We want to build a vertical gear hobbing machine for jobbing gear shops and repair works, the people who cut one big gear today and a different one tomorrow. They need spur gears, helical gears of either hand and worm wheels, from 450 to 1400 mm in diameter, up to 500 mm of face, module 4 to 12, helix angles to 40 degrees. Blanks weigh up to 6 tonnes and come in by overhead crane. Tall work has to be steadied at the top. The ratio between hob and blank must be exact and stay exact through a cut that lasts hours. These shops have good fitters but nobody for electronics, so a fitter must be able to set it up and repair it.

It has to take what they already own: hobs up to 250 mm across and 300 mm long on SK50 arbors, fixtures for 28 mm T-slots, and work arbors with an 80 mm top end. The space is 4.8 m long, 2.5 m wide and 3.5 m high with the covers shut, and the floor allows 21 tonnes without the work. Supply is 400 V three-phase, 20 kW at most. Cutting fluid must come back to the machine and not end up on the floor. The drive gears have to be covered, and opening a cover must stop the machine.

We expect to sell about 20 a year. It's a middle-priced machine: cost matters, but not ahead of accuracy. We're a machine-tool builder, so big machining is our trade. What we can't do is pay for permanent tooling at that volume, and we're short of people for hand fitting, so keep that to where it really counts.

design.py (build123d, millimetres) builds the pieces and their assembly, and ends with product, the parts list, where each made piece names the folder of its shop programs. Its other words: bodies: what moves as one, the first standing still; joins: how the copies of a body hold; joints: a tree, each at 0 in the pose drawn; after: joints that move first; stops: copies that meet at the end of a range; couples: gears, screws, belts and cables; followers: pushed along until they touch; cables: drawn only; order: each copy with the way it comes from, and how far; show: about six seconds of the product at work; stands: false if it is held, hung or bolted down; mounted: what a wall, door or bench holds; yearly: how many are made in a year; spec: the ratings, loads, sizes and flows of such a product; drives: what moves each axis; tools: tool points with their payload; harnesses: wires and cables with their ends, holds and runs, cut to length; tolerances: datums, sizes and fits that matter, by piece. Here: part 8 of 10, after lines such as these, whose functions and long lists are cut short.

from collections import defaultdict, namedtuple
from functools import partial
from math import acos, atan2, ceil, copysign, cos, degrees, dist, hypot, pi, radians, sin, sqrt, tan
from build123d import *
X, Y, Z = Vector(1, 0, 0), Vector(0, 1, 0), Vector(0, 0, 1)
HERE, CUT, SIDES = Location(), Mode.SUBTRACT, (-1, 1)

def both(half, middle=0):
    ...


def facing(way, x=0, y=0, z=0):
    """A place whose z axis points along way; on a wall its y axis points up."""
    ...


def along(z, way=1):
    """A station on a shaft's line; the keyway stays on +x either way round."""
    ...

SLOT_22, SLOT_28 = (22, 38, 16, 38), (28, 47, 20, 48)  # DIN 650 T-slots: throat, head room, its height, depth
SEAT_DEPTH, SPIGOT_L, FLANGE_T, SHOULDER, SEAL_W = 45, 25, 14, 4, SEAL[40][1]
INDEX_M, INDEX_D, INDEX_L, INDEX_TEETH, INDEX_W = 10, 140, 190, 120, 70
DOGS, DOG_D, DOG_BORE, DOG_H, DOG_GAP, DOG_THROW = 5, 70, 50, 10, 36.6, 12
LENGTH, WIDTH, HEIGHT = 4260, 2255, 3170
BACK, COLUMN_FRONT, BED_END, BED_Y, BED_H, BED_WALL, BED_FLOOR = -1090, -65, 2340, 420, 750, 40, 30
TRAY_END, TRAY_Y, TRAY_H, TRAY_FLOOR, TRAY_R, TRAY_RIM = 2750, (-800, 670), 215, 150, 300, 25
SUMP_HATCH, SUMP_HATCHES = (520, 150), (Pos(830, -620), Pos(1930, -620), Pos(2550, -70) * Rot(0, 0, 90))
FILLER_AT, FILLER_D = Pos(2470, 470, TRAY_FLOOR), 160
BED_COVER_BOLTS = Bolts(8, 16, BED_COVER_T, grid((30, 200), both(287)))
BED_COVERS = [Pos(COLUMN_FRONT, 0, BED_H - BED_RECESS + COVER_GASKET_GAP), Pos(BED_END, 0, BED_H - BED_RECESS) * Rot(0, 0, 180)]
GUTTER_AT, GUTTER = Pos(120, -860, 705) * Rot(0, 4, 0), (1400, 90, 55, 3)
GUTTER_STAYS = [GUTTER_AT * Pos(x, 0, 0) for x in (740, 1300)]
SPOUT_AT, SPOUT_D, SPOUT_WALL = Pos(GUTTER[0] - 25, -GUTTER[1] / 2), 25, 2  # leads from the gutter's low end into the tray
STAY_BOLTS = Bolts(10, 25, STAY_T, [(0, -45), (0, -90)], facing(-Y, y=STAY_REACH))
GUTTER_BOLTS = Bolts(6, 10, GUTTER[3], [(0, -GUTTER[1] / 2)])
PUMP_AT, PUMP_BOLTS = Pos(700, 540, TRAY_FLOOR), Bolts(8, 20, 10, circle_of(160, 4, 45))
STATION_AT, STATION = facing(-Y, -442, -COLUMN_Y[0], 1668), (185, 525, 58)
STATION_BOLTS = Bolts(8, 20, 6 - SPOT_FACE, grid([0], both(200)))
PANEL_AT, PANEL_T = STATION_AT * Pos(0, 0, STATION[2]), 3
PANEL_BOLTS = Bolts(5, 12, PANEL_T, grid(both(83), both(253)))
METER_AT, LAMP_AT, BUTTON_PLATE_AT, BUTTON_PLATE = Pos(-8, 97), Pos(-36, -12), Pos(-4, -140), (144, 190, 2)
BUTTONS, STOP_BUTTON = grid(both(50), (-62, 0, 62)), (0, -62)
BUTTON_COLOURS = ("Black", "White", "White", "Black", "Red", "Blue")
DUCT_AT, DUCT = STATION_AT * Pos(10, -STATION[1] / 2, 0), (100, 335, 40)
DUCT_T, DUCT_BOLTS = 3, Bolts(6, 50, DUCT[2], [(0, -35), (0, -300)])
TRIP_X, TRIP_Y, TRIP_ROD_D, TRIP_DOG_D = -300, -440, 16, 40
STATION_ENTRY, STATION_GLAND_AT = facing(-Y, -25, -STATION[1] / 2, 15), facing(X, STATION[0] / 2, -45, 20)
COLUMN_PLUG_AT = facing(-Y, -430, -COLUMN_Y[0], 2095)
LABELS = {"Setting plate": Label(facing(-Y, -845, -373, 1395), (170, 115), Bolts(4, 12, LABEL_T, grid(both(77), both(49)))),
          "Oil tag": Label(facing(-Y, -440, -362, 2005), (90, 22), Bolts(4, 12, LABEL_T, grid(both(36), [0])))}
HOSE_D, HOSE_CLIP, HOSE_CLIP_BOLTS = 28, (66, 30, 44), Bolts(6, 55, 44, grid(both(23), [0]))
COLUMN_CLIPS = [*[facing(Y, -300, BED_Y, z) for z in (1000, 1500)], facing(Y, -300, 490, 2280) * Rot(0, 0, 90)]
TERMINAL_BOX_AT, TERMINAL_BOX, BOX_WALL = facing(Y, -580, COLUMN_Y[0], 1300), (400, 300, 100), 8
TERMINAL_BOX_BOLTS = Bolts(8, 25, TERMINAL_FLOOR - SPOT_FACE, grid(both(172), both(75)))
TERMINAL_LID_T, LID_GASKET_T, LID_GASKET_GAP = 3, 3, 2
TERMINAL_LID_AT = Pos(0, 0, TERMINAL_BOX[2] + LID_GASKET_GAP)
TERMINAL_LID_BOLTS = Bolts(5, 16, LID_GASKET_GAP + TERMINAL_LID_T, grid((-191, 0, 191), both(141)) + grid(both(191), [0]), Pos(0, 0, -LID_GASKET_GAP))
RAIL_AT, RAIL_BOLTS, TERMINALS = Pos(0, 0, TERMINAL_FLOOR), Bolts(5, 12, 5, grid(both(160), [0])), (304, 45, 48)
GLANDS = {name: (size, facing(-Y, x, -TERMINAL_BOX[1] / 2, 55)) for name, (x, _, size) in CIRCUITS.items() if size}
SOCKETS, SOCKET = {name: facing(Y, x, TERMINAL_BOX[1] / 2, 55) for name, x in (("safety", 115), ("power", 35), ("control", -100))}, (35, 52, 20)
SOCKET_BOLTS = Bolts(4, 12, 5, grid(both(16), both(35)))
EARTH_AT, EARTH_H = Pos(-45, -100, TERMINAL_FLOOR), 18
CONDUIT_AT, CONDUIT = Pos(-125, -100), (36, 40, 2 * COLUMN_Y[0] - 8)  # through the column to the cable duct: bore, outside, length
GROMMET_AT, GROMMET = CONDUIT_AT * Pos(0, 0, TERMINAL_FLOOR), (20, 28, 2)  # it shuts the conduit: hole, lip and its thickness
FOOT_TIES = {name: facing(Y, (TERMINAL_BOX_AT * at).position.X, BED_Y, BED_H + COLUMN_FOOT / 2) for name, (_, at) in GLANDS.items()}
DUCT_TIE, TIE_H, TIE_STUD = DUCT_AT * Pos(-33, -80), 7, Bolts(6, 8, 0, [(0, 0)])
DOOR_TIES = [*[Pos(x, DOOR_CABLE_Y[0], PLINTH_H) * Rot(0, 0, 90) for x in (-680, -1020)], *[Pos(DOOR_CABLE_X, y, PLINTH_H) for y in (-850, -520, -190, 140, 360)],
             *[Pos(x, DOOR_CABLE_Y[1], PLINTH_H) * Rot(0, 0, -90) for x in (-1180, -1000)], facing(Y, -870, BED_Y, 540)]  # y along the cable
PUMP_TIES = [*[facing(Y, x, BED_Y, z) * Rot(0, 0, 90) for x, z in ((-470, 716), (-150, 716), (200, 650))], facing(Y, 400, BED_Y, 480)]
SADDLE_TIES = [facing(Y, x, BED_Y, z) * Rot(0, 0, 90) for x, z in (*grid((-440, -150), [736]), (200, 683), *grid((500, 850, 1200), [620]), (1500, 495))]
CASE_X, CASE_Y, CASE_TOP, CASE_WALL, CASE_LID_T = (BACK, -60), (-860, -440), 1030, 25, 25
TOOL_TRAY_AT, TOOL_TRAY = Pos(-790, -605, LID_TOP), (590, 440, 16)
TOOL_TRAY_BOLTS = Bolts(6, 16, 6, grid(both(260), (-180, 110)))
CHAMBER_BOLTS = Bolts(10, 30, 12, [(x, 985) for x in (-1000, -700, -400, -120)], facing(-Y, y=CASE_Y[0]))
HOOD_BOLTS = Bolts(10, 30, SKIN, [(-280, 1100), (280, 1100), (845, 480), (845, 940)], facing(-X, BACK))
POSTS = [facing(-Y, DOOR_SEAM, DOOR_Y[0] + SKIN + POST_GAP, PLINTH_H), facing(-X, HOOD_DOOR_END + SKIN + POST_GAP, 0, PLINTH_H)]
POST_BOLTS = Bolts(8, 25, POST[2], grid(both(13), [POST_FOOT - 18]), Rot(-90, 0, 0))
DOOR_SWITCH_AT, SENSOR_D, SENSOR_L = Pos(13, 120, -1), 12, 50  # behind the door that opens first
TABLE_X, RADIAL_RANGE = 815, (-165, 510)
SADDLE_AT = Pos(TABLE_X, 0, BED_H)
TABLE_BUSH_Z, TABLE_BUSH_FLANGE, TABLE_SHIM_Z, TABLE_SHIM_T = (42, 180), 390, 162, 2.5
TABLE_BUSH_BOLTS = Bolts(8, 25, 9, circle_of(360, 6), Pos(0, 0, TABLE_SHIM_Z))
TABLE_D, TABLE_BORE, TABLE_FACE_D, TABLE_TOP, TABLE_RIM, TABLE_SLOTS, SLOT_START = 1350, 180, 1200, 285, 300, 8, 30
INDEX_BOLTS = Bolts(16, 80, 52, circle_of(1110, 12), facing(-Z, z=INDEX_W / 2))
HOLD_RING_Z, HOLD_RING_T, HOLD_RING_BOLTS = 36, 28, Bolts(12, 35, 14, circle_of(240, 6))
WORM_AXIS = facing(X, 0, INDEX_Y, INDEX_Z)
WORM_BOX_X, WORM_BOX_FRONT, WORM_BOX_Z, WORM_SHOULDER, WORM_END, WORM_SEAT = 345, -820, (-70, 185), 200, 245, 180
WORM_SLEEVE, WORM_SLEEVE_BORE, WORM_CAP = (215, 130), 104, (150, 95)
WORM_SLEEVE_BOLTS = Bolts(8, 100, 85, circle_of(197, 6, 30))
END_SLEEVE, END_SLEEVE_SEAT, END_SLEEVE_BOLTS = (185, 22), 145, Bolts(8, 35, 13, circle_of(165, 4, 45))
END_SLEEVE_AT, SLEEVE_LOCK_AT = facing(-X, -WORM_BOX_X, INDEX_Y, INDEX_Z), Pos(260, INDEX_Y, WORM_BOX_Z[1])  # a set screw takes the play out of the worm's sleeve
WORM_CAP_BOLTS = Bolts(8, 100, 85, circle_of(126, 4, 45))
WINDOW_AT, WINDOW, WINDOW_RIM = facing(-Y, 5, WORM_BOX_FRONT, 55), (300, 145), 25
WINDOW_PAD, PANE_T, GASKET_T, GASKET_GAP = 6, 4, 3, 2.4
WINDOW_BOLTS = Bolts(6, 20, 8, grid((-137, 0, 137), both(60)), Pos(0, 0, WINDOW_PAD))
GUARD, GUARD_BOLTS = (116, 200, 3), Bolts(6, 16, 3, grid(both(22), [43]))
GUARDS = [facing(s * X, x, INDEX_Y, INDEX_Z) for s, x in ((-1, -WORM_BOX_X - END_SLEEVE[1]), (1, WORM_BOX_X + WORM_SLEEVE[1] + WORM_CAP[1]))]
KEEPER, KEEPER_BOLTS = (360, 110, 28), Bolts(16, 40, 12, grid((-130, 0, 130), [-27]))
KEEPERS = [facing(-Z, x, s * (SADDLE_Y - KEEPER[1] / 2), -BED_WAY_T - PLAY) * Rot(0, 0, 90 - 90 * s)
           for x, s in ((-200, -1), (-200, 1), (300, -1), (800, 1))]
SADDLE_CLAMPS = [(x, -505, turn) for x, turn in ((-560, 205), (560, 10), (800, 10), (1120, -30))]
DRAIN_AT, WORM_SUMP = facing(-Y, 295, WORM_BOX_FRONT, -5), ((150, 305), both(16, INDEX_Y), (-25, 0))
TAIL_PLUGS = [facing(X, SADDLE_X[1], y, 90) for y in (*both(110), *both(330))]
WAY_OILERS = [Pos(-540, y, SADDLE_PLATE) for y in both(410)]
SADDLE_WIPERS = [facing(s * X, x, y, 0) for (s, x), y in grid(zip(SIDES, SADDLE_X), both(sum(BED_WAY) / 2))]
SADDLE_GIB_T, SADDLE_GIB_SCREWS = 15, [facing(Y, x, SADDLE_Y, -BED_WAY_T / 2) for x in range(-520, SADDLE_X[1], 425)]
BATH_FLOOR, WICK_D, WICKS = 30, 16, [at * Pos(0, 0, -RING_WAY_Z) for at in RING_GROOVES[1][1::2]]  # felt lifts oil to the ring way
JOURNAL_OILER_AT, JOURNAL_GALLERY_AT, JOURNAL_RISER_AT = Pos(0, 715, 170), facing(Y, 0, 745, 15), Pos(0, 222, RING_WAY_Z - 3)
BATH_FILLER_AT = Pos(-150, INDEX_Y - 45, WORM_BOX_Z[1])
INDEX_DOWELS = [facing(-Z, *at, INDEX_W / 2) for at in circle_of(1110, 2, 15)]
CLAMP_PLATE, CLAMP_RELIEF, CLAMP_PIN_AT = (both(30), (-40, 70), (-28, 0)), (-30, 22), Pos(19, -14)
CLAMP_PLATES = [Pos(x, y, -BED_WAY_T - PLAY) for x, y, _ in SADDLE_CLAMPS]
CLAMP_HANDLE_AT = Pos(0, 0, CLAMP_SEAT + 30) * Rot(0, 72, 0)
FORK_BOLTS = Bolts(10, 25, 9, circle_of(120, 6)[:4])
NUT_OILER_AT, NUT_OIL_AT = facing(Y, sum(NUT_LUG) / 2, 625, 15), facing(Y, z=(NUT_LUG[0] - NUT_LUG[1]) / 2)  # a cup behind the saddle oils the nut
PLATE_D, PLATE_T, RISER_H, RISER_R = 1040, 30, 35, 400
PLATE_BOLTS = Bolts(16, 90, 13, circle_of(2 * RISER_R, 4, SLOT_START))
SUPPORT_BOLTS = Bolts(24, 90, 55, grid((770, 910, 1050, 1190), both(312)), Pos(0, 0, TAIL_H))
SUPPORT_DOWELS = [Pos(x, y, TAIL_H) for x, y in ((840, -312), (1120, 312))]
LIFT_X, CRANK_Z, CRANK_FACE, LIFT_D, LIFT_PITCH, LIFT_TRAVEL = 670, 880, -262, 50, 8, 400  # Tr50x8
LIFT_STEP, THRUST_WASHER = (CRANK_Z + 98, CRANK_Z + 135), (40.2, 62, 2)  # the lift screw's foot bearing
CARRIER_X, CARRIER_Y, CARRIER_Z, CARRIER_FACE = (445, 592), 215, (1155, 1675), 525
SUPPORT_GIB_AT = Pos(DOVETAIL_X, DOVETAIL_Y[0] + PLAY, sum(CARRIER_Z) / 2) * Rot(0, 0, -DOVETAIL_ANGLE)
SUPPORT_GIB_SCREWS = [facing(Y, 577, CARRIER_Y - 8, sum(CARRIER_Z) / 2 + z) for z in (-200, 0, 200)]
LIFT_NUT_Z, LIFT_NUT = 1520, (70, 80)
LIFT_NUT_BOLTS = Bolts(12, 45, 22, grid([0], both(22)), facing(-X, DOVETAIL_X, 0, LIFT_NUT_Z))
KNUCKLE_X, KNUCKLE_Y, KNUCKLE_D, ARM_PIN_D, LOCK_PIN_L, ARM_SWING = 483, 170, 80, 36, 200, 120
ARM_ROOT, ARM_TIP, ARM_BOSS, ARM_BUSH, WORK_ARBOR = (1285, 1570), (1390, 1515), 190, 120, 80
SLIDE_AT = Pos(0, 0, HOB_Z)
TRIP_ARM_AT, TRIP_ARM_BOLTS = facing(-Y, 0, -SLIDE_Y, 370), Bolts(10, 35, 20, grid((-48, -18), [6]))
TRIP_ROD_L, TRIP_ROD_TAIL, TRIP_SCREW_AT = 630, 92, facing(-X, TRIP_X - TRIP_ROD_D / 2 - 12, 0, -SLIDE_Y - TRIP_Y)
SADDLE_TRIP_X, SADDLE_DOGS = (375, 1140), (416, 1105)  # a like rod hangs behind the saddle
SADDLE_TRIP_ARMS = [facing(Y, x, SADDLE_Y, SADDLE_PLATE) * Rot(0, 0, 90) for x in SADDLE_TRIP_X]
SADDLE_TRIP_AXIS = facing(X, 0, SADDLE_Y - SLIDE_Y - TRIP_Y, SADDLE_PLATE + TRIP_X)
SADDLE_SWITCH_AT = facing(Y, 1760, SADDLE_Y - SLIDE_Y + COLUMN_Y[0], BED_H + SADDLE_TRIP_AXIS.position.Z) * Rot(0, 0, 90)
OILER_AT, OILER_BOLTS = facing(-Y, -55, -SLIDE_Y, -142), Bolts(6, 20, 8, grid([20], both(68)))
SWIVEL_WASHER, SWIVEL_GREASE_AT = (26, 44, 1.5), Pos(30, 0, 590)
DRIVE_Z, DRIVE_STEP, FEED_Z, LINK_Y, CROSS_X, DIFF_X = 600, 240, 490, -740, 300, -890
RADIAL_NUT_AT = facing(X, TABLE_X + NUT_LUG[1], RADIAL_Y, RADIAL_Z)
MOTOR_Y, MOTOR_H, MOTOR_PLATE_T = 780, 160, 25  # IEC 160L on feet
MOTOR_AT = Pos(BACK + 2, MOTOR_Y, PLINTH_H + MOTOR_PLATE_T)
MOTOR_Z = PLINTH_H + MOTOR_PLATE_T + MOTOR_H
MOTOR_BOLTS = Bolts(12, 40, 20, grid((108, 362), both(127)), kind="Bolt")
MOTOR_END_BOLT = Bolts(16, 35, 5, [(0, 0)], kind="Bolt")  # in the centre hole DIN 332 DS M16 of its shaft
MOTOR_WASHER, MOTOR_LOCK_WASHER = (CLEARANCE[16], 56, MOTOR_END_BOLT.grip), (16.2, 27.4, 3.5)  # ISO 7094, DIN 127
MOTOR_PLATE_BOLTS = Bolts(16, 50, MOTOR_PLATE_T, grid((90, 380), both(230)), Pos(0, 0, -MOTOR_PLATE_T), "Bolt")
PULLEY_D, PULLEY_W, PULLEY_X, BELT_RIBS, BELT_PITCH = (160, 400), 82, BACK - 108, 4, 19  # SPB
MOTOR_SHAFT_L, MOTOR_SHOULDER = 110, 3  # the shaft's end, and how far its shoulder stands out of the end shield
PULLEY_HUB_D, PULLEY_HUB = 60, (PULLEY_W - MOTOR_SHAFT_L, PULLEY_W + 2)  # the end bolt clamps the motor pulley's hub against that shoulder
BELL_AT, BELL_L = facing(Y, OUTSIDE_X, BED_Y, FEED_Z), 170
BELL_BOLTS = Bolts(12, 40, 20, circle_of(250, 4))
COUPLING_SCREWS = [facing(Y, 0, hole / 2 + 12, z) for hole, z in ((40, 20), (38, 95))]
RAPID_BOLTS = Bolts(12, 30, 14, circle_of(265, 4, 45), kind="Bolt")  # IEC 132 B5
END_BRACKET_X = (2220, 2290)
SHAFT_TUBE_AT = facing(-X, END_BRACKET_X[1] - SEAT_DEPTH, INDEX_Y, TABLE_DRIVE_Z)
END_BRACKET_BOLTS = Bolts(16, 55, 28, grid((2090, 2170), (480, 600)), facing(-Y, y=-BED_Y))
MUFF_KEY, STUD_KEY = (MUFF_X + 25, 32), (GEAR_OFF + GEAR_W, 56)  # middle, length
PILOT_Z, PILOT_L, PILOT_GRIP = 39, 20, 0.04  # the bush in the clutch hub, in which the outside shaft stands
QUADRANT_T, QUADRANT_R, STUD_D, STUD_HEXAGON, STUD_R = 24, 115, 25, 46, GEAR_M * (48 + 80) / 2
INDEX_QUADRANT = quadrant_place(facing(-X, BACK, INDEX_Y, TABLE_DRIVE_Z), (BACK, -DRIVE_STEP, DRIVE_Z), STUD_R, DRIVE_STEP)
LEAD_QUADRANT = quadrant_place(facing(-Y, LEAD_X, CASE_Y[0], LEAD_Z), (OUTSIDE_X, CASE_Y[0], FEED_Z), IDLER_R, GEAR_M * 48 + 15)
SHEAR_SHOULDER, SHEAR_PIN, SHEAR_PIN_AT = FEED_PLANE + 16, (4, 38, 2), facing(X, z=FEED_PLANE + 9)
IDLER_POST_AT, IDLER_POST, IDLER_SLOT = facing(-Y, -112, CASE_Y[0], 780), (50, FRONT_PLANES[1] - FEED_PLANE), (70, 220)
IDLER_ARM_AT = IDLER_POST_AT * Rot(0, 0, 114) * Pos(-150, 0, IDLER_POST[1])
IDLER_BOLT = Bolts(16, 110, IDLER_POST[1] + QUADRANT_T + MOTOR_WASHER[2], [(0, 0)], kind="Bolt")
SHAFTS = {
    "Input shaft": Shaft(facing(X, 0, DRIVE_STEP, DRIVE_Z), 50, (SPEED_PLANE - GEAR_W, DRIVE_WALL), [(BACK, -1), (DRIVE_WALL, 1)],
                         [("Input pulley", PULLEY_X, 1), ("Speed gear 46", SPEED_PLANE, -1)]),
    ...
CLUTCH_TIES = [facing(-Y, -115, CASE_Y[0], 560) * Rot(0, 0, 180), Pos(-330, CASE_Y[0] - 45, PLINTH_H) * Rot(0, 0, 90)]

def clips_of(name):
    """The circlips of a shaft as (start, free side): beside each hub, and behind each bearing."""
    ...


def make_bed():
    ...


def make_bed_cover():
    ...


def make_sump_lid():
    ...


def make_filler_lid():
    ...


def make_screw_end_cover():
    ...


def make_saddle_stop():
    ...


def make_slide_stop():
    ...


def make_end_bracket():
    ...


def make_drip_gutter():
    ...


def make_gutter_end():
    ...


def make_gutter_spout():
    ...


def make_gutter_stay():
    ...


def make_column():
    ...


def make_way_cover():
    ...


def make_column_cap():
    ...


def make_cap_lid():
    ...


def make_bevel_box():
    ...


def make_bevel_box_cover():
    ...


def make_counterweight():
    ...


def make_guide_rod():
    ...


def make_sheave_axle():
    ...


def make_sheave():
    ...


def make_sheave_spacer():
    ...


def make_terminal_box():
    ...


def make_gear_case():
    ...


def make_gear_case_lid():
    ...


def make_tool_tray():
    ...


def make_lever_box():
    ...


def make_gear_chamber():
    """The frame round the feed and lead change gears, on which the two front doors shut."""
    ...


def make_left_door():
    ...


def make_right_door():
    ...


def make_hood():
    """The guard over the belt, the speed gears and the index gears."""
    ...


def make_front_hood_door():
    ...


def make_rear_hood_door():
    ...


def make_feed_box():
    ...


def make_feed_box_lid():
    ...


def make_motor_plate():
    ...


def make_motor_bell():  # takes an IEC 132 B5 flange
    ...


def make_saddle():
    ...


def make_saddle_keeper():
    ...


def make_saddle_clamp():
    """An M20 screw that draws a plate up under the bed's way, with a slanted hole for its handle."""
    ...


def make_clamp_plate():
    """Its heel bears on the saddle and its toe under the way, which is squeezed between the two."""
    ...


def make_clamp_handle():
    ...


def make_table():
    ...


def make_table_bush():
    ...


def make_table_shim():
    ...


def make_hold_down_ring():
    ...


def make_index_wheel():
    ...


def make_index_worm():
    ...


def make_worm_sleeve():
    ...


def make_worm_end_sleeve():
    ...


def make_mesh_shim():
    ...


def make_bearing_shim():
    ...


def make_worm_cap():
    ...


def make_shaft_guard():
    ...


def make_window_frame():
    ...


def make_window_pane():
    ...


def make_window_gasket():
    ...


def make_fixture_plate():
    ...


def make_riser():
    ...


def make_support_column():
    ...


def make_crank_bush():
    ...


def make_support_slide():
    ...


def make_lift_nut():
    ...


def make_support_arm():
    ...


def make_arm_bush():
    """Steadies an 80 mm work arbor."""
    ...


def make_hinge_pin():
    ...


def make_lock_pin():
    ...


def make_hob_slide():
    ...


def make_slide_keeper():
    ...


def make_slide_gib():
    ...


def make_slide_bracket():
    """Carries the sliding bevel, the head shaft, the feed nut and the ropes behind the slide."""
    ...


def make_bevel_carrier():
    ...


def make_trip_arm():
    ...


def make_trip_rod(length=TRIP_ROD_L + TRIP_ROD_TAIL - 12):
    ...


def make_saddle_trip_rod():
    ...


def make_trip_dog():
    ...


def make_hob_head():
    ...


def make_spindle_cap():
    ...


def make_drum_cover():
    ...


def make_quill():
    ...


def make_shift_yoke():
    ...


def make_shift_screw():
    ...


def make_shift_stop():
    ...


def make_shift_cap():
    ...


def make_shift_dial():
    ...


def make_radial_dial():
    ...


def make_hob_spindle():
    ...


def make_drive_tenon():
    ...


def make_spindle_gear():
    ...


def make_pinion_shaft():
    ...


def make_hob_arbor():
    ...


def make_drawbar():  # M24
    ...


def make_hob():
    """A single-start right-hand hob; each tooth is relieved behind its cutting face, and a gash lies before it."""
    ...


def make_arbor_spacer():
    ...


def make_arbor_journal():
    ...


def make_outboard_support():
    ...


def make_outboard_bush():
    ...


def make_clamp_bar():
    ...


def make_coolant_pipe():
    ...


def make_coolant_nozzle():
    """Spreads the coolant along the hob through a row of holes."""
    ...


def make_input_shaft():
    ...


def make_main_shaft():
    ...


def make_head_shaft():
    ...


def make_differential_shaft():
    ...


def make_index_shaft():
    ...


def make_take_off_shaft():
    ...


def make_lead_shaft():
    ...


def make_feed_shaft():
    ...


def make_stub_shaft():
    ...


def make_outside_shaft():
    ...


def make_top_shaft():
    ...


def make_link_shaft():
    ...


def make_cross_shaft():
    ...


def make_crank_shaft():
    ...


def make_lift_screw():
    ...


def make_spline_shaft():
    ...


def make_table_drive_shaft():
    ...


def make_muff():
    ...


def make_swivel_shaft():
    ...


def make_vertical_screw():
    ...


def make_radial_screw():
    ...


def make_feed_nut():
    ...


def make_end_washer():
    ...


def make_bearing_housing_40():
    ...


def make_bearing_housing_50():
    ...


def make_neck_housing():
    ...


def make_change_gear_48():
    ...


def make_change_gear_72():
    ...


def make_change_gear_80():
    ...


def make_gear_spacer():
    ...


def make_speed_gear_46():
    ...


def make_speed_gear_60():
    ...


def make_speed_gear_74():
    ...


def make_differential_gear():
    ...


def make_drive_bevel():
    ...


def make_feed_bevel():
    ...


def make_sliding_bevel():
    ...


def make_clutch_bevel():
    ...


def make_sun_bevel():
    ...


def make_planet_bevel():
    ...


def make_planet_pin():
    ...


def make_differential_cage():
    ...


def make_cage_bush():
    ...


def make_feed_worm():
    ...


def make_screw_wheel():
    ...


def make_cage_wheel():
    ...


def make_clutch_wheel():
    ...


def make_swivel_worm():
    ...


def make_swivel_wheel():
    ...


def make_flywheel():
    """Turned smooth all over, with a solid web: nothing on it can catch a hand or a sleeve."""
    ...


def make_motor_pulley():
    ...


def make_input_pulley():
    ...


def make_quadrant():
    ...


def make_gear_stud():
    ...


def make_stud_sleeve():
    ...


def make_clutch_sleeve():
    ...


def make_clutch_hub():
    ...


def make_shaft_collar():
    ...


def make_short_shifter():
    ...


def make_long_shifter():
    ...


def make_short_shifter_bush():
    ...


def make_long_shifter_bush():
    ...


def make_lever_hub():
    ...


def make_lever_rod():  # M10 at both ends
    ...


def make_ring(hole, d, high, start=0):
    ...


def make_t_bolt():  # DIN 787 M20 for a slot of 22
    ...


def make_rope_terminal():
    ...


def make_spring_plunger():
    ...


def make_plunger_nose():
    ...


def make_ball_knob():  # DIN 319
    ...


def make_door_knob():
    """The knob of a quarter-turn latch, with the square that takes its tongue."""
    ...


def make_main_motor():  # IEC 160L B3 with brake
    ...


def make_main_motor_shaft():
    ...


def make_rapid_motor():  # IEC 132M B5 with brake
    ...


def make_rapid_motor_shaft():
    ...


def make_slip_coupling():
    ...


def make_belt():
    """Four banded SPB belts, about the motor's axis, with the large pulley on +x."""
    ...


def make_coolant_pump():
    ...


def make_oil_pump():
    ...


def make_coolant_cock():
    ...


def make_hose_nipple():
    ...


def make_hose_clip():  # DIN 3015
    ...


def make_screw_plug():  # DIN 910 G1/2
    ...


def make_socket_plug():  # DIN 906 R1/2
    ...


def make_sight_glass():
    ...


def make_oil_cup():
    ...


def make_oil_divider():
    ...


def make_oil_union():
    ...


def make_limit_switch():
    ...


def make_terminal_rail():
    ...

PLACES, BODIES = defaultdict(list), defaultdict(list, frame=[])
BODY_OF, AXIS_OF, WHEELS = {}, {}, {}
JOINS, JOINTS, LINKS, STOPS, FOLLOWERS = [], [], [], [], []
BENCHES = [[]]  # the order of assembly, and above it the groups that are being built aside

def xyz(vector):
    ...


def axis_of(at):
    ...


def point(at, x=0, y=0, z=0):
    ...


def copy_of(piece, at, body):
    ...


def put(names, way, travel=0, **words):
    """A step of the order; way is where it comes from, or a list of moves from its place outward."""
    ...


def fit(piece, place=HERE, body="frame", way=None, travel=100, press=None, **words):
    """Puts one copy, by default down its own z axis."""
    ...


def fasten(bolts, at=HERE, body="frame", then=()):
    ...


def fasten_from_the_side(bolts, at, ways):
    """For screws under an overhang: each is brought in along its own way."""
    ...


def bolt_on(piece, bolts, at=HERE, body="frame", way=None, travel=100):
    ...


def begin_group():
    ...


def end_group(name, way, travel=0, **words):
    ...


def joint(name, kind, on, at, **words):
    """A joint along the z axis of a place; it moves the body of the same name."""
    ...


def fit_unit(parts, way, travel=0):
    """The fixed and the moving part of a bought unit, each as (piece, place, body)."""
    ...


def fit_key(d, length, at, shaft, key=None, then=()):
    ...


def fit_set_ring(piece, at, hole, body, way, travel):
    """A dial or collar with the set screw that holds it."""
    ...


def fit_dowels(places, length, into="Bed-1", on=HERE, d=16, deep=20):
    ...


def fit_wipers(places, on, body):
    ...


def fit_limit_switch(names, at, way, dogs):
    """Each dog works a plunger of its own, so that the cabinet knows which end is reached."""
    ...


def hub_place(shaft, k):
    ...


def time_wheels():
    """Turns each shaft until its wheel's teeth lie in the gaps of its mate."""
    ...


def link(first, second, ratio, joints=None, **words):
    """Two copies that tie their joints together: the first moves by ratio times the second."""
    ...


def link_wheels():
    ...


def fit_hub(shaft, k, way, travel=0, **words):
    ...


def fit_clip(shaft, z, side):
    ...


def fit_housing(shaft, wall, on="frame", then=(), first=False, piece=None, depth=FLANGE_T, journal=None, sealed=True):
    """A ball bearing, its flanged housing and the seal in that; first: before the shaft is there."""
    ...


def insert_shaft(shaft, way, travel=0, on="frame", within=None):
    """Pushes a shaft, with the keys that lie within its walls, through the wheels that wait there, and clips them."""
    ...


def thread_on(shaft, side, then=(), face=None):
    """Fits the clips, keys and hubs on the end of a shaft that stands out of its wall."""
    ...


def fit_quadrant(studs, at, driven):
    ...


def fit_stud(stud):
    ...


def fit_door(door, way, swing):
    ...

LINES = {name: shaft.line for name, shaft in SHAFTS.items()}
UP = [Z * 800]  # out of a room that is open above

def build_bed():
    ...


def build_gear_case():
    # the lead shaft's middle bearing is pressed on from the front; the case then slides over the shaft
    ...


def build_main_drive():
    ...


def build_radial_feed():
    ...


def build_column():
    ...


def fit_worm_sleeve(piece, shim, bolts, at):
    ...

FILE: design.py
def build_saddle():
    saddle, table, axis = "radial feed", LINES["Table"], SADDLE_AT * WORM_AXIS
    joint(saddle, "slide", "frame", SADDLE_AT * facing(X), range=RADIAL_RANGE)
    joint("table", "hinge", saddle, SADDLE_AT)
    joint("index worm", "hinge", saddle, axis)
    begin_group()
    fit("Saddle", SADDLE_AT, saddle)
    fit("Saddle gib", SADDLE_AT, saddle, -Z)
    put([copy_of("Set screw M12x50", SADDLE_AT * at, saddle) for at in SADDLE_GIB_SCREWS], Y, 200)
    fit("Table shim", SADDLE_AT * Pos(0, 0, TABLE_SHIM_Z), saddle)
    bolt_on("Table bush", TABLE_BUSH_BOLTS, SADDLE_AT, saddle, travel=250)
    for at in (JOURNAL_RISER_AT, JOURNAL_GALLERY_AT, BATH_FILLER_AT):
        fit("Socket plug", SADDLE_AT * at, saddle)
    fit("Oil cup", SADDLE_AT * JOURNAL_OILER_AT, saddle)
    for at in WICKS:
        fit("Oil wick", SADDLE_AT * at, saddle, travel=200)
    begin_group()
    fit("Table", table, "table")
    fit_hub("Table", 0, -Z, 200)
    fasten(INDEX_BOLTS, hub_place("Table", 0), "table")
    fit_dowels(INDEX_DOWELS, 90, "Table-1", hub_place("Table", 0))
    end_group("table", Z, 400)
    bolt_on("Hold-down ring", HOLD_RING_BOLTS, table * along(HOLD_RING_Z, -1), "table", travel=300)
    worm = fit_hub("Index shaft", 2, X, 620, lead=pi * INDEX_M, at=xyz(axis.position))
    fit_worm_sleeve("Worm end sleeve", "Bearing shim", END_SLEEVE_BOLTS, SADDLE_AT * END_SLEEVE_AT)
    sleeve_at = axis * along(WORM_BOX_X)
    fit_worm_sleeve("Worm sleeve", "Mesh shim", WORM_SLEEVE_BOLTS, sleeve_at)
    fit("Set screw M20x20", SADDLE_AT * SLEEVE_LOCK_AT, saddle, travel=150)
    bolt_on("Worm cap", WORM_CAP_BOLTS, sleeve_at * Pos(0, 0, WORM_SLEEVE[1]), saddle)
    for at in GUARDS:
        bolt_on("Shaft guard", GUARD_BOLTS, SADDLE_AT * at, saddle)
    fit("Window gasket", SADDLE_AT * WINDOW_AT * Pos(0, 0, WINDOW_PAD + (GASKET_GAP - GASKET_T) / 2), saddle)
    fit("Window pane", SADDLE_AT * WINDOW_AT * Pos(0, 0, WINDOW_PAD + GASKET_GAP), saddle)
    bolt_on("Window frame", WINDOW_BOLTS, SADDLE_AT * WINDOW_AT, saddle)
    for at in (DRAIN_AT, *TAIL_PLUGS):
        fit("Screw plug", SADDLE_AT * at, saddle)
    for at in WAY_OILERS:
        fit("Socket plug", SADDLE_AT * at, saddle, travel=40)
    fit("Filler elbow", SADDLE_AT * NUT_OILER_AT, saddle)
    fit_wipers(SADDLE_WIPERS, SADDLE_AT, saddle)
    end_group("saddle", [Z * 240, X * 400, *UP])
    fasten(FORK_BOLTS, RADIAL_NUT_AT, saddle, [X * 1050, *UP])
    bolt_on("Bed cover", BED_COVER_BOLTS, BED_COVERS[1], way=X, travel=800)
    for at in KEEPERS:
        bolt_on("Saddle keeper", KEEPER_BOLTS, SADDLE_AT * at, saddle, X, 2200)
    for (x, y, turn), under in zip(SADDLE_CLAMPS, CLAMP_PLATES):
        at = SADDLE_AT * Pos(x, y) * Rot(0, 0, turn)
        screw = fit("Saddle clamp", at, saddle, travel=400)
        begin_group()
        plate = fit("Clamp plate", SADDLE_AT * under, saddle)
        fit("Dowel 8x32", SADDLE_AT * under * CLAMP_PIN_AT * Pos(0, 0, -18), saddle, press=plate)
        end_group(plate.lower(), [-Z * 35, -Y * 500])
        fit("Clamp handle", at * CLAMP_HANDLE_AT, saddle, travel=40, press=screw)
    begin_group()
    shaft = fit("Table drive shaft", LINES["Index shaft"], "index shaft")
    fit_key(40, MUFF_KEY[1], LINES["Index shaft"] * Pos(0, 0, MUFF_KEY[0]), shaft)
    end_group("table drive shaft", X, 2400)
    link(worm, shaft, 1)
    begin_group()
    fit("Shaft tube", SHAFT_TUBE_AT, press=fit("End bracket"))
    end_group("end bracket", X, 800)
    fasten(END_BRACKET_BOLTS)
    fit_housing("Index shaft", (END_BRACKET_X[1], 1), journal=shaft)
    plate_at = table * Pos(0, 0, TABLE_TOP + RISER_H)
    for k in range(4):
        at = table * Rot(0, 0, SLOT_START + 90 * k) * Pos(RISER_R, 0, TABLE_TOP)
        fit("T-nut 28", at * Pos(0, 0, SLOT_28[2] - SLOT_28[3]), "table", [Plane(at).x_dir * (TABLE_FACE_D / 2 + 25 - RISER_R), Z * 100])
        fit("Riser", at, "table")
    bolt_on("Fixture plate", PLATE_BOLTS, plate_at, "table")


def build_saddle_trip():
    """Two dogs that can be set along their rod end the radial feed either way."""
    saddle, axis = "radial feed", SADDLE_AT * SADDLE_TRIP_AXIS
    for at in SADDLE_TIES:
        fit("Tie mount", at, travel=15)
    begin_group()
    fit("Saddle trip rod", axis * Pos(0, 0, SADDLE_TRIP_X[1]), saddle)
    dogs = [fit("Trip dog", axis * Pos(0, 0, x), saddle, X * side) for x, side in zip(SADDLE_DOGS, SIDES)]
    put([copy_of("Set screw M8x12", axis * facing(X, TRIP_DOG_D / 2, 0, x), saddle) for x in SADDLE_DOGS], Y, 50)
    for at, side in zip(SADDLE_TRIP_ARMS, SIDES):
        fit("Trip arm", SADDLE_AT * at, saddle, X * side)
        fit("Set screw M8x12", SADDLE_AT * at * TRIP_SCREW_AT, saddle)
    end_group("saddle trip rod", Y, 300)
    for at in SADDLE_TRIP_ARMS:
        fasten(TRIP_ARM_BOLTS, SADDLE_AT * at, saddle)
    fit_limit_switch(("inner limit", "outer limit"), SADDLE_SWITCH_AT, [Y * 3, -Z * 100, Y * 300], dogs[::-1])


def build_support():
    saddle, slide, arm = "radial feed", "support slide", "support arm"
    hinge_at, lock_at = [SADDLE_AT * Pos(KNUCKLE_X, y, CARRIER_Z[1]) for y in both(KNUCKLE_Y)]
    begin_group()
    column = fit("Support column", SADDLE_AT, saddle)
    fit("Thrust washer", SADDLE_AT * Pos(LIFT_X, 0, LIFT_STEP[1]), saddle, [Z * 100, -X * 200])
    nut = fit("Lift nut", SADDLE_AT * Pos(LIFT_X, 0, LIFT_NUT_Z), slide, -X, 200)
    screw = insert_shaft("Lift screw", Z, 800, saddle, (CRANK_Z + 100, HEIGHT))
    thread_on("Lift screw", -1, [X * 200, -Z * 900], CRANK_Z + 100)
    fit_hub("Crank shaft", 0, [-Z * 25, X * 200, Y * 40, -Z * 900])
    insert_shaft("Crank shaft", -Y, 300, saddle, (CRANK_FACE, 0))
    fit("Crank bush", SHAFTS["Crank shaft"].line * Pos(0, 0, CRANK_FACE), saddle, -Y, 250, press=column)
    fit_clip("Crank shaft", *clips_of("Crank shaft")[0])
    carrier = bolt_on("Support slide", LIFT_NUT_BOLTS, SADDLE_AT, slide, Z, 600)
    fit("Support gib", SADDLE_AT * SUPPORT_GIB_AT, slide, travel=600)
    put([copy_of("Set screw M12x25", SADDLE_AT * at, slide) for at in SUPPORT_GIB_SCREWS], Y, 100)
    begin_group()
    casting = fit("Support arm", SADDLE_AT, arm)
    fit("Arm bush", SADDLE_AT * Pos(0, 0, ARM_TIP[1]), arm, travel=200)
    fit("Bolt M20x50", SADDLE_AT * facing(-Y, 0, -ARM_BUSH / 2 - 50, sum(ARM_TIP) / 2), arm)
    end_group("support arm", -X, 200)
    fit("Hinge pin", hinge_at, slide, travel=600, press=carrier)
    fit("Lock pin", lock_at, "lock pin", travel=250)
    end_group("work support", Z, 500)
    fasten(SUPPORT_BOLTS, SADDLE_AT, saddle)
    fit_dowels(SUPPORT_DOWELS, 90, "Saddle-1", SADDLE_AT)
    joint(slide, "slide", saddle, hinge_at, range=[-LIFT_TRAVEL, 0])
    joint("lock pin", "slide", slide, lock_at, range=[0, LOCK_PIN_L + 20], comes_out=True)
    joint(arm, "hinge", slide, hinge_at, range=[0, ARM_SWING], after={"lock pin": 130})
    link(screw, nut, -360 / LIFT_PITCH)
    STOPS.extend({"joint": slide, "at": end, "between": [nut, column]} for end in (-LIFT_TRAVEL, 0))
    STOPS.append({"joint": arm, "at": ARM_SWING, "between": [casting, carrier]})

def build_motors_and_change_gears():
    fit("Hood", way=-X, travel=500)
    fasten(HOOD_BOLTS, then=[-X * 250])
    bolt_on("Motor plate", MOTOR_PLATE_BOLTS, MOTOR_AT)
    shaft_at = MOTOR_AT * facing(-X, z=MOTOR_H)
    _, rotor = fit_unit([("Main motor", MOTOR_AT, "frame"), ("Main motor shaft", shaft_at, "main motor")], [X * 130, *UP])
    fasten_from_the_side(MOTOR_BOLTS, MOTOR_AT, [Y * seat.position.Y for seat in MOTOR_BOLTS.seats])
    fit_key(42, 56, shaft_at * Pos(0, 0, MOTOR_SHAFT_L - PULLEY_W / 2), rotor)
    pulley_at = shaft_at * Pos(0, 0, -PULLEY_HUB[0])
    small = fit("Motor pulley", pulley_at, "main motor", travel=300)
    end = pulley_at * Pos(0, 0, PULLEY_HUB[1])
    fit("Motor washer", end, "main motor")
    fit("Motor lock washer", end * Pos(0, 0, MOTOR_WASHER[2]), "main motor")
    fasten(MOTOR_END_BOLT, end * Pos(0, 0, MOTOR_LOCK_WASHER[2]), "main motor")
    joint("main motor", "hinge", "frame", MOTOR_AT * facing(X, z=MOTOR_H))
    fit_quadrant(["Index stud"], INDEX_QUADRANT, "Index shaft")
    for shaft in ("Differential shaft", "Input shaft", "Main shaft"):
        thread_on(shaft, -1, [-X * 200])
    toward = Vector(0, DRIVE_STEP - MOTOR_Y, DRIVE_Z - MOTOR_Z)
    belt = copy_of("Belt", Plane((PULLEY_X, MOTOR_Y, MOTOR_Z), x_dir=toward, z_dir=X).location, "frame")
    BENCHES[-1].append({"put": [belt], "in_place": "wound"})  # laid on while the motor plate is slid in
    link(small, WHEELS["Input shaft", 0], PULLEY_D[1] / PULLEY_D[0], belt=belt)
    fit_set_ring("Vertical dial", LINES["Feed shaft"] * along(CASE_Y[0] - FLANGE_T - 1, -1), 40, "feed shaft", -Y, 250)
    fit_quadrant(["Lead stud", "Lead idler"], LEAD_QUADRANT, "Lead shaft")
    fit("Shear sleeve", LINES["Feed shaft"], "feed shaft", -Y)
    fit("Shear pin", LINES["Feed shaft"] * SHEAR_PIN_AT, "feed shaft", travel=50, press="Feed shaft-1")
    for shaft in ("Take-off shaft", "Feed shaft"):
        thread_on(shaft, -1)
    thread_on("Feed shaft", 1)
    line, flange_at = LINES["Feed shaft"], BELL_AT * Pos(0, 0, BELL_L)
    fit("Slip coupling", line * Pos(0, 0, BED_Y + 30), "feed shaft")
    for at in COUPLING_SCREWS:
        fit("Set screw M8x12", line * Pos(0, 0, BED_Y + 30) * at, "feed shaft", travel=30)
    fit("Motor bell", BELL_AT, travel=250)
    fasten_from_the_side(BELL_BOLTS, BELL_AT, [point(BELL_AT * seat) - BELL_AT.position for seat in BELL_BOLTS.seats])
    begin_group()
    shaft_at = line * Pos(0, 0, BED_Y + BELL_L)
    _, rotor = fit_unit([("Rapid motor", flange_at, "frame"), ("Rapid motor shaft", shaft_at, "feed shaft")], Y, 100)
    fit_key(38, 45, shaft_at * Pos(0, 0, -50), rotor)
    end_group("rapid motor", Y, 300)
    fasten_from_the_side(RAPID_BOLTS, flange_at, [point(flange_at * seat) - flange_at.position for seat in RAPID_BOLTS.seats])


def build_guards_and_controls():
    slide = "vertical feed"
    bolt_on("Gear chamber", CHAMBER_BOLTS, travel=400)
    for at in (*DOOR_TIES, *CLUTCH_TIES, *PUMP_TIES, *FOOT_TIES.values(), DUCT_TIE):
        fit("Tie mount", at, travel=15)
    fit("Idler post", IDLER_POST_AT)
    fit("Idler arm", IDLER_ARM_AT)
    fit("Idler washer", IDLER_POST_AT * Pos(0, 0, IDLER_POST[1] + QUADRANT_T))
    fasten(IDLER_BOLT, IDLER_POST_AT)
    fit_stud("Feed idler")
    for at in POSTS:
        bolt_on("Door post", POST_BOLTS, at)
        fit("Door switch", at * DOOR_SWITCH_AT)
    for door in (("left door", -Y, 168), ("right door", -Y, 108), ("rear hood door", -X, 168), ("front hood door", -X, 168)):
        fit_door(*door)
    bolt_on("Tool tray", TOOL_TRAY_BOLTS, TOOL_TRAY_AT)
    fit("Screw plug", COLUMN_PLUG_AT)
    for name, (at, _, bolts) in LABELS.items():
        bolt_on(name, bolts, at, travel=20)
    for at in COLUMN_CLIPS:
        bolt_on("Hose clip", HOSE_CLIP_BOLTS, at)
    bolt_on("Oil pump", OILER_BOLTS, SLIDE_AT * OILER_AT, slide)
    fit("Coolant pump", PUMP_AT, way=[Z * 190, Y * 400])
    fasten(PUMP_BOLTS, PUMP_AT, then=[Z * 260, Y * 400])
    JOINS.append([fit("Filler lid", FILLER_AT), "Bed-1", "rests"])
    put([copy_of("Sump lid", at * Pos(0, 0, TRAY_FLOOR), "frame") for at in SUMP_HATCHES], Z, 100)
    JOINS.extend([f"Sump lid-{k + 1}", "Bed-1", "rests"] for k in range(len(SUMP_HATCHES)))
    for at in GUTTER_STAYS:
        bolt_on("Gutter stay", STAY_BOLTS, at, travel=500)
    begin_group()
    gutter = fit("Drip gutter", GUTTER_AT)
    JOINS.append([fit("Gutter end", GUTTER_AT * facing(X, GUTTER[0])), gutter, "weld"])
    JOINS.append([fit("Gutter spout", GUTTER_AT * SPOUT_AT, way=-axis_of(GUTTER_AT)), gutter, "weld"])
    end_group("drip gutter", [Z * 5, -Y * 400])
    for at in GUTTER_STAYS:
        fasten(GUTTER_BOLTS, at)
    fit("Conduit", TERMINAL_BOX_AT * CONDUIT_AT * Pos(0, 0, -CONDUIT[2]), travel=800)
    bolt_on("Terminal box", TERMINAL_BOX_BOLTS, TERMINAL_BOX_AT)
    fit("Sealing grommet", TERMINAL_BOX_AT * GROMMET_AT, travel=150, press="Terminal box-1")
    fit("Earth stud", TERMINAL_BOX_AT * EARTH_AT, travel=150)
    bolt_on("Terminal rail", RAIL_BOLTS, TERMINAL_BOX_AT * RAIL_AT)
    for size, at in GLANDS.values():
        fit(f"Gland M{size}", TERMINAL_BOX_AT * at)
    for name, at in SOCKETS.items():
        bolt_on(f"{name.capitalize()} socket", SOCKET_BOLTS, TERMINAL_BOX_AT * at)
    bolt_on("Button station", STATION_BOLTS, STATION_AT)
    fit("Gland M12", STATION_AT * STATION_GLAND_AT, way=[X * 10, -Y * 300])
    face_at = PANEL_AT * Pos(0, 0, PANEL_T)
    plate_at = face_at * BUTTON_PLATE_AT * Pos(0, 0, BUTTON_PLATE[2])
    begin_group()
    fit("Station panel", PANEL_AT)
    fit("Button plate", face_at * BUTTON_PLATE_AT)
    fit("Ammeter", face_at * METER_AT, press="Station panel-1")  # held by its own two clamps behind the panel
    devices = [("Pilot lamp", face_at * LAMP_AT), ("Stop button", plate_at * Pos(STOP_BUTTON))]
    for piece, at in devices + [(f"{colour} button", plate_at * Pos(at)) for colour, at in zip(BUTTON_COLOURS, BUTTONS)]:
        fit(piece, at)
        fit("Collar nut", at * along(at.position.Y - PANEL_AT.position.Y, -1))
    end_group("station panel", -Y, 200)
    fasten(PANEL_BOLTS, PANEL_AT)
    for seat in DUCT_BOLTS.seats:
        fit("Duct spacer", DUCT_AT * seat)
    bolt_on("Cable duct", DUCT_BOLTS, DUCT_AT)
    fit("Terminal gasket", TERMINAL_BOX_AT * TERMINAL_LID_AT * Pos(0, 0, -(LID_GASKET_GAP + LID_GASKET_T) / 2))
    bolt_on("Terminal lid", TERMINAL_LID_BOLTS, TERMINAL_BOX_AT * TERMINAL_LID_AT)


time_wheels()
build_bed()
build_gear_case()
build_main_drive()
build_radial_feed()
build_column()
build_saddle()
build_saddle_trip()
build_support()
build_motors_and_change_gears()
build_guards_and_controls()
link_wheels()


def copies(piece, shape):
    return [at * shape for at in PLACES[piece]]


if __name__ == "__main__":
    assembly = Compound(children=[
        *copies("Bed", make_bed()),  # Bed
        *copies("Bearing housing 40", make_bearing_housing_40()),  # Bearing housing 40
        *copies("Gear case", make_gear_case()),  # Gear case
        *copies("Stub shaft", make_stub_shaft()),  # Stub shaft
        *copies("Feed bevel", make_feed_bevel()),  # Feed bevel
        *copies("Clutch hub", make_clutch_hub()),  # Clutch hub
        *copies("Pilot bush", make_ring(40, DOG_BORE + PILOT_GRIP, PILOT_L)),  # Pilot bush
        *copies("Feed shaft", make_feed_shaft()),  # Feed shaft
        *copies("Clutch wheel", make_clutch_wheel()),  # Clutch wheel
        *copies("Clutch sleeve", make_clutch_sleeve()),  # Clutch sleeve
        *copies("Take-off shaft", make_take_off_shaft()),  # Take-off shaft
        *copies("Long shifter", make_long_shifter()),  # Long shifter
        *copies("Long shifter bush", make_long_shifter_bush()),  # Long shifter bush
        *copies("Lever hub", make_lever_hub()),  # Lever hub
        *copies("Spring plunger", make_spring_plunger()),  # Spring plunger
        *copies("Plunger nose", make_plunger_nose()),  # Plunger nose
        *copies("Lever rod", make_lever_rod()),  # Lever rod
        *copies("Ball knob", make_ball_knob()),  # Ball knob
        *copies("Feed worm", make_feed_worm()),  # Feed worm
        *copies("Index shaft", make_index_shaft()),  # Index shaft
        *copies("Muff", make_muff()),  # Muff
        *copies("Gear case lid", make_gear_case_lid()),  # Gear case lid
        *copies("Lead shaft", make_lead_shaft()),  # Lead shaft
        *copies("Differential cage", make_differential_cage()),  # Differential cage
        *copies("Sun bevel", make_sun_bevel()),  # Sun bevel
        *copies("Differential gear", make_differential_gear()),  # Differential gear
        *copies("Planet bevel", make_planet_bevel()),  # Planet bevel
        *copies("Planet pin", make_planet_pin()),  # Planet pin
        *copies("Cage wheel", make_cage_wheel()),  # Cage wheel
        *copies("Differential shaft", make_differential_shaft()),  # Differential shaft
        *copies("Cage bush", make_cage_bush()),  # Cage bush
        *copies("Speed gear 60", make_speed_gear_60()),  # Speed gear 60
        *copies("Input shaft", make_input_shaft()),  # Input shaft
        *copies("Bearing housing 50", make_bearing_housing_50()),  # Bearing housing 50
        *copies("Main shaft", make_main_shaft()),  # Main shaft
        *copies("Drive bevel", make_drive_bevel()),  # Drive bevel
        *copies("Feed box", make_feed_box()),  # Feed box
        *copies("Link shaft", make_link_shaft()),  # Link shaft
        *copies("Feed nut", make_feed_nut()),  # Feed nut
        *copies("Radial screw", make_radial_screw()),  # Radial screw
        *copies("Screw wheel", make_screw_wheel()),  # Screw wheel
        *copies("Clutch bevel", make_clutch_bevel()),  # Clutch bevel
        *copies("Cross shaft", make_cross_shaft()),  # Cross shaft
        *copies("Radial dial", make_radial_dial()),  # Radial dial
        *copies("Vertical dial", make_radial_dial()),  # Vertical dial
        *copies("Feed box lid", make_feed_box_lid()),  # Feed box lid
        *copies("Short shifter", make_short_shifter()),  # Short shifter
        *copies("Short shifter bush", make_short_shifter_bush()),  # Short shifter bush
        *copies("Screw end cover", make_screw_end_cover()),  # Screw end cover
        *copies("Saddle stop", make_saddle_stop()),  # Saddle stop
        *copies("Bed cover", make_bed_cover()),  # Bed cover
        *copies("Sight glass", make_sight_glass()),  # Sight glass
        *copies("Column", make_column()),  # Column
        *copies("Spline shaft", make_spline_shaft()),  # Spline shaft
        *copies("Guide rod", make_guide_rod()),  # Guide rod
        *copies("Counterweight", make_counterweight()),  # Counterweight
        *copies("Rope terminal", make_rope_terminal()),  # Rope terminal
        *copies("Way cover", make_way_cover()),  # Way cover
        *copies("Limit switch", make_limit_switch()),  # Limit switch
        *copies("Slide stop", make_slide_stop()),  # Slide stop
        *copies("Hob slide", make_hob_slide()),  # Hob slide
        *copies("T-bolt", make_t_bolt()),  # T-bolt
        *copies("Hob head", make_hob_head()),  # Hob head
        *copies("Pinion shaft", make_pinion_shaft()),  # Pinion shaft
        *copies("Quill", make_quill()),  # Quill
        *copies("Hob spindle", make_hob_spindle()),  # Hob spindle
        *copies("Shift yoke", make_shift_yoke()),  # Shift yoke
        *copies("Spindle gear", make_spindle_gear()),  # Spindle gear
        *copies("Drive tenon", make_drive_tenon()),  # Drive tenon
        *copies("Spindle cap", make_spindle_cap()),  # Spindle cap
        *copies("Shift screw", make_shift_screw()),  # Shift screw
        *copies("Shift stop", make_shift_stop()),  # Shift stop
        *copies("Shift cap", make_shift_cap()),  # Shift cap
        *copies("Shift dial", make_shift_dial()),  # Shift dial
        *copies("Drum cover", make_drum_cover()),  # Drum cover
        *copies("Hob arbor", make_hob_arbor()),  # Hob arbor
        *copies("Drawbar", make_drawbar()),  # Drawbar
        *copies("Arbor spacer", make_arbor_spacer()),  # Arbor spacer
        *copies("Hob", make_hob()),  # Hob
        *copies("Arbor journal", make_arbor_journal()),  # Arbor journal
        *copies("Outboard support", make_outboard_support()),  # Outboard support
        *copies("Outboard bush", make_outboard_bush()),  # Outboard bush
        *copies("Clamp bar", make_clamp_bar()),  # Clamp bar
        *copies("Coolant cock", make_coolant_cock()),  # Coolant cock
        *copies("Coolant pipe", make_coolant_pipe()),  # Coolant pipe
        *copies("Coolant nozzle", make_coolant_nozzle()),  # Coolant nozzle
        *copies("Socket plug", make_socket_plug()),  # Socket plug
        *copies("Hose nipple", make_hose_nipple()),  # Hose nipple
        *copies("Oil union", make_oil_union()),  # Oil union
        *copies("Oil divider", make_oil_divider()),  # Oil divider
        *copies("Swivel wheel", make_swivel_wheel()),  # Swivel wheel
        *copies("Swivel worm", make_swivel_worm()),  # Swivel worm
        *copies("Swivel washer", make_ring(*SWIVEL_WASHER)),  # Swivel washer
        *copies("Swivel shaft", make_swivel_shaft()),  # Swivel shaft
        *copies("Flywheel", make_flywheel()),  # Flywheel
        *copies("End washer", make_end_washer()),  # End washer
        *copies("Slide bracket", make_slide_bracket()),  # Slide bracket
        *copies("Head shaft", make_head_shaft()),  # Head shaft
        *copies("Bevel carrier", make_bevel_carrier()),  # Bevel carrier
        *copies("Sliding bevel", make_sliding_bevel()),  # Sliding bevel
        *copies("Slide gib", make_slide_gib()),  # Slide gib
        *copies("Oil cup", make_oil_cup()),  # Oil cup
        *copies("Trip arm", make_trip_arm()),  # Trip arm
        *copies("Trip rod", make_trip_rod()),  # Trip rod
        *copies("Saddle trip rod", make_saddle_trip_rod()),  # Saddle trip rod
        *copies("Trip dog", make_trip_dog()),  # Trip dog
        *copies("Slide keeper", make_slide_keeper()),  # Slide keeper
        *copies("Sheave", make_sheave()),  # Sheave
        *copies("Sheave spacer", make_sheave_spacer()),  # Sheave spacer
        *copies("Sheave axle", make_sheave_axle()),  # Sheave axle
        *copies("Vertical screw", make_vertical_screw()),  # Vertical screw
        *copies("Column cap", make_column_cap()),  # Column cap
        *copies("Bevel box", make_bevel_box()),  # Bevel box
        *copies("Outside shaft", make_outside_shaft()),  # Outside shaft
        *copies("Neck housing", make_neck_housing()),  # Neck housing
        *copies("Shaft collar", make_shaft_collar()),  # Shaft collar
        *copies("Lever box", make_lever_box()),  # Lever box
        *copies("Top shaft", make_top_shaft()),  # Top shaft
        *copies("Bevel box cover", make_bevel_box_cover()),  # Bevel box cover
        *copies("Cap lid", make_cap_lid()),  # Cap lid
        *copies("Saddle", make_saddle()),  # Saddle
        *copies("Table bush", make_table_bush()),  # Table bush
        *copies("Table shim", make_table_shim()),  # Table shim
        *copies("Table", make_table()),  # Table
        *copies("Index wheel", make_index_wheel()),  # Index wheel
        *copies("Hold-down ring", make_hold_down_ring()),  # Hold-down ring
        *copies("Index worm", make_index_worm()),  # Index worm
        *copies("Worm sleeve", make_worm_sleeve()),  # Worm sleeve
        *copies("Worm end sleeve", make_worm_end_sleeve()),  # Worm end sleeve
        *copies("Mesh shim", make_mesh_shim()),  # Mesh shim
        *copies("Bearing shim", make_bearing_shim()),  # Bearing shim
        *copies("Worm cap", make_worm_cap()),  # Worm cap
        *copies("Shaft guard", make_shaft_guard()),  # Shaft guard
        *copies("Window gasket", make_window_gasket()),  # Window gasket
        *copies("Window pane", make_window_pane()),  # Window pane
        *copies("Window frame", make_window_frame()),  # Window frame
        *copies("Screw plug", make_screw_plug()),  # Screw plug
        *copies("Saddle clamp", make_saddle_clamp()),  # Saddle clamp
        *copies("Clamp plate", make_clamp_plate()),  # Clamp plate
        *copies("Clamp handle", make_clamp_handle()),  # Clamp handle
        *copies("Saddle keeper", make_saddle_keeper()),  # Saddle keeper
        *copies("Table drive shaft", make_table_drive_shaft()),  # Table drive shaft
        *copies("End bracket", make_end_bracket()),  # End bracket
        *copies("Riser", make_riser()),  # Riser
        *copies("Fixture plate", make_fixture_plate()),  # Fixture plate
        *copies("Support column", make_support_column()),  # Support column
        *copies("Lift nut", make_lift_nut()),  # Lift nut
        *copies("Lift screw", make_lift_screw()),  # Lift screw
        *copies("Crank shaft", make_crank_shaft()),  # Crank shaft
        *copies("Crank bush", make_crank_bush()),  # Crank bush
        *copies("Support slide", make_support_slide()),  # Support slide
        *copies("Support arm", make_support_arm()),  # Support arm
        *copies("Arm bush", make_arm_bush()),  # Arm bush
        *copies("Hinge pin", make_hinge_pin()),  # Hinge pin
        *copies("Lock pin", make_lock_pin()),  # Lock pin
        *copies("Hood", make_hood()),  # Hood
        *copies("Motor plate", make_motor_plate()),  # Motor plate
        *copies("Main motor", make_main_motor()),  # Main motor
        *copies("Main motor shaft", make_main_motor_shaft()),  # Main motor shaft
        *copies("Motor pulley", make_motor_pulley()),  # Motor pulley
        *copies("Quadrant", make_quadrant()),  # Quadrant
        *copies("Change gear 80", make_change_gear_80()),  # Change gear 80
        *copies("Gear stud", make_gear_stud()),  # Gear stud
        *copies("Stud sleeve", make_stud_sleeve()),  # Stud sleeve
        *copies("Gear spacer", make_gear_spacer()),  # Gear spacer
        *copies("Change gear 48", make_change_gear_48()),  # Change gear 48
        *copies("Change gear 72", make_change_gear_72()),  # Change gear 72
        *copies("Input pulley", make_input_pulley()),  # Input pulley
        *copies("Speed gear 46", make_speed_gear_46()),  # Speed gear 46
        *copies("Speed gear 74", make_speed_gear_74()),  # Speed gear 74
        *copies("Belt", make_belt()),  # Belt
        *copies("Slip coupling", make_slip_coupling()),  # Slip coupling
        *copies("Motor bell", make_motor_bell()),  # Motor bell
        *copies("Rapid motor", make_rapid_motor()),  # Rapid motor
        *copies("Rapid motor shaft", make_rapid_motor_shaft()),  # Rapid motor shaft
        *copies("Gear chamber", make_gear_chamber()),  # Gear chamber
        *copies("Left door", make_left_door()),  # Left door
        *copies("Door knob", make_door_knob()),  # Door knob
        *copies("Right door", make_right_door()),  # Right door
        *copies("Front hood door", make_front_hood_door()),  # Front hood door
        *copies("Rear hood door", make_rear_hood_door()),  # Rear hood door
        *copies("Tool tray", make_tool_tray()),  # Tool tray
        *copies("Hose clip", make_hose_clip()),  # Hose clip
        *copies("Oil pump", make_oil_pump()),  # Oil pump
        *copies("Coolant pump", make_coolant_pump()),  # Coolant pump
        *copies("Filler lid", make_filler_lid()),  # Filler lid
        *copies("Sump lid", make_sump_lid()),  # Sump lid
        *copies("Gutter stay", make_gutter_stay()),  # Gutter stay
        *copies("Drip gutter", make_drip_gutter()),  # Drip gutter
        *copies("Gutter end", make_gutter_end()),  # Gutter end
        *copies("Gutter spout", make_gutter_spout()),  # Gutter spout
        *copies("Terminal box", make_terminal_box()),  # Terminal box
        *copies("Terminal rail", make_terminal_rail()),  # Terminal rail
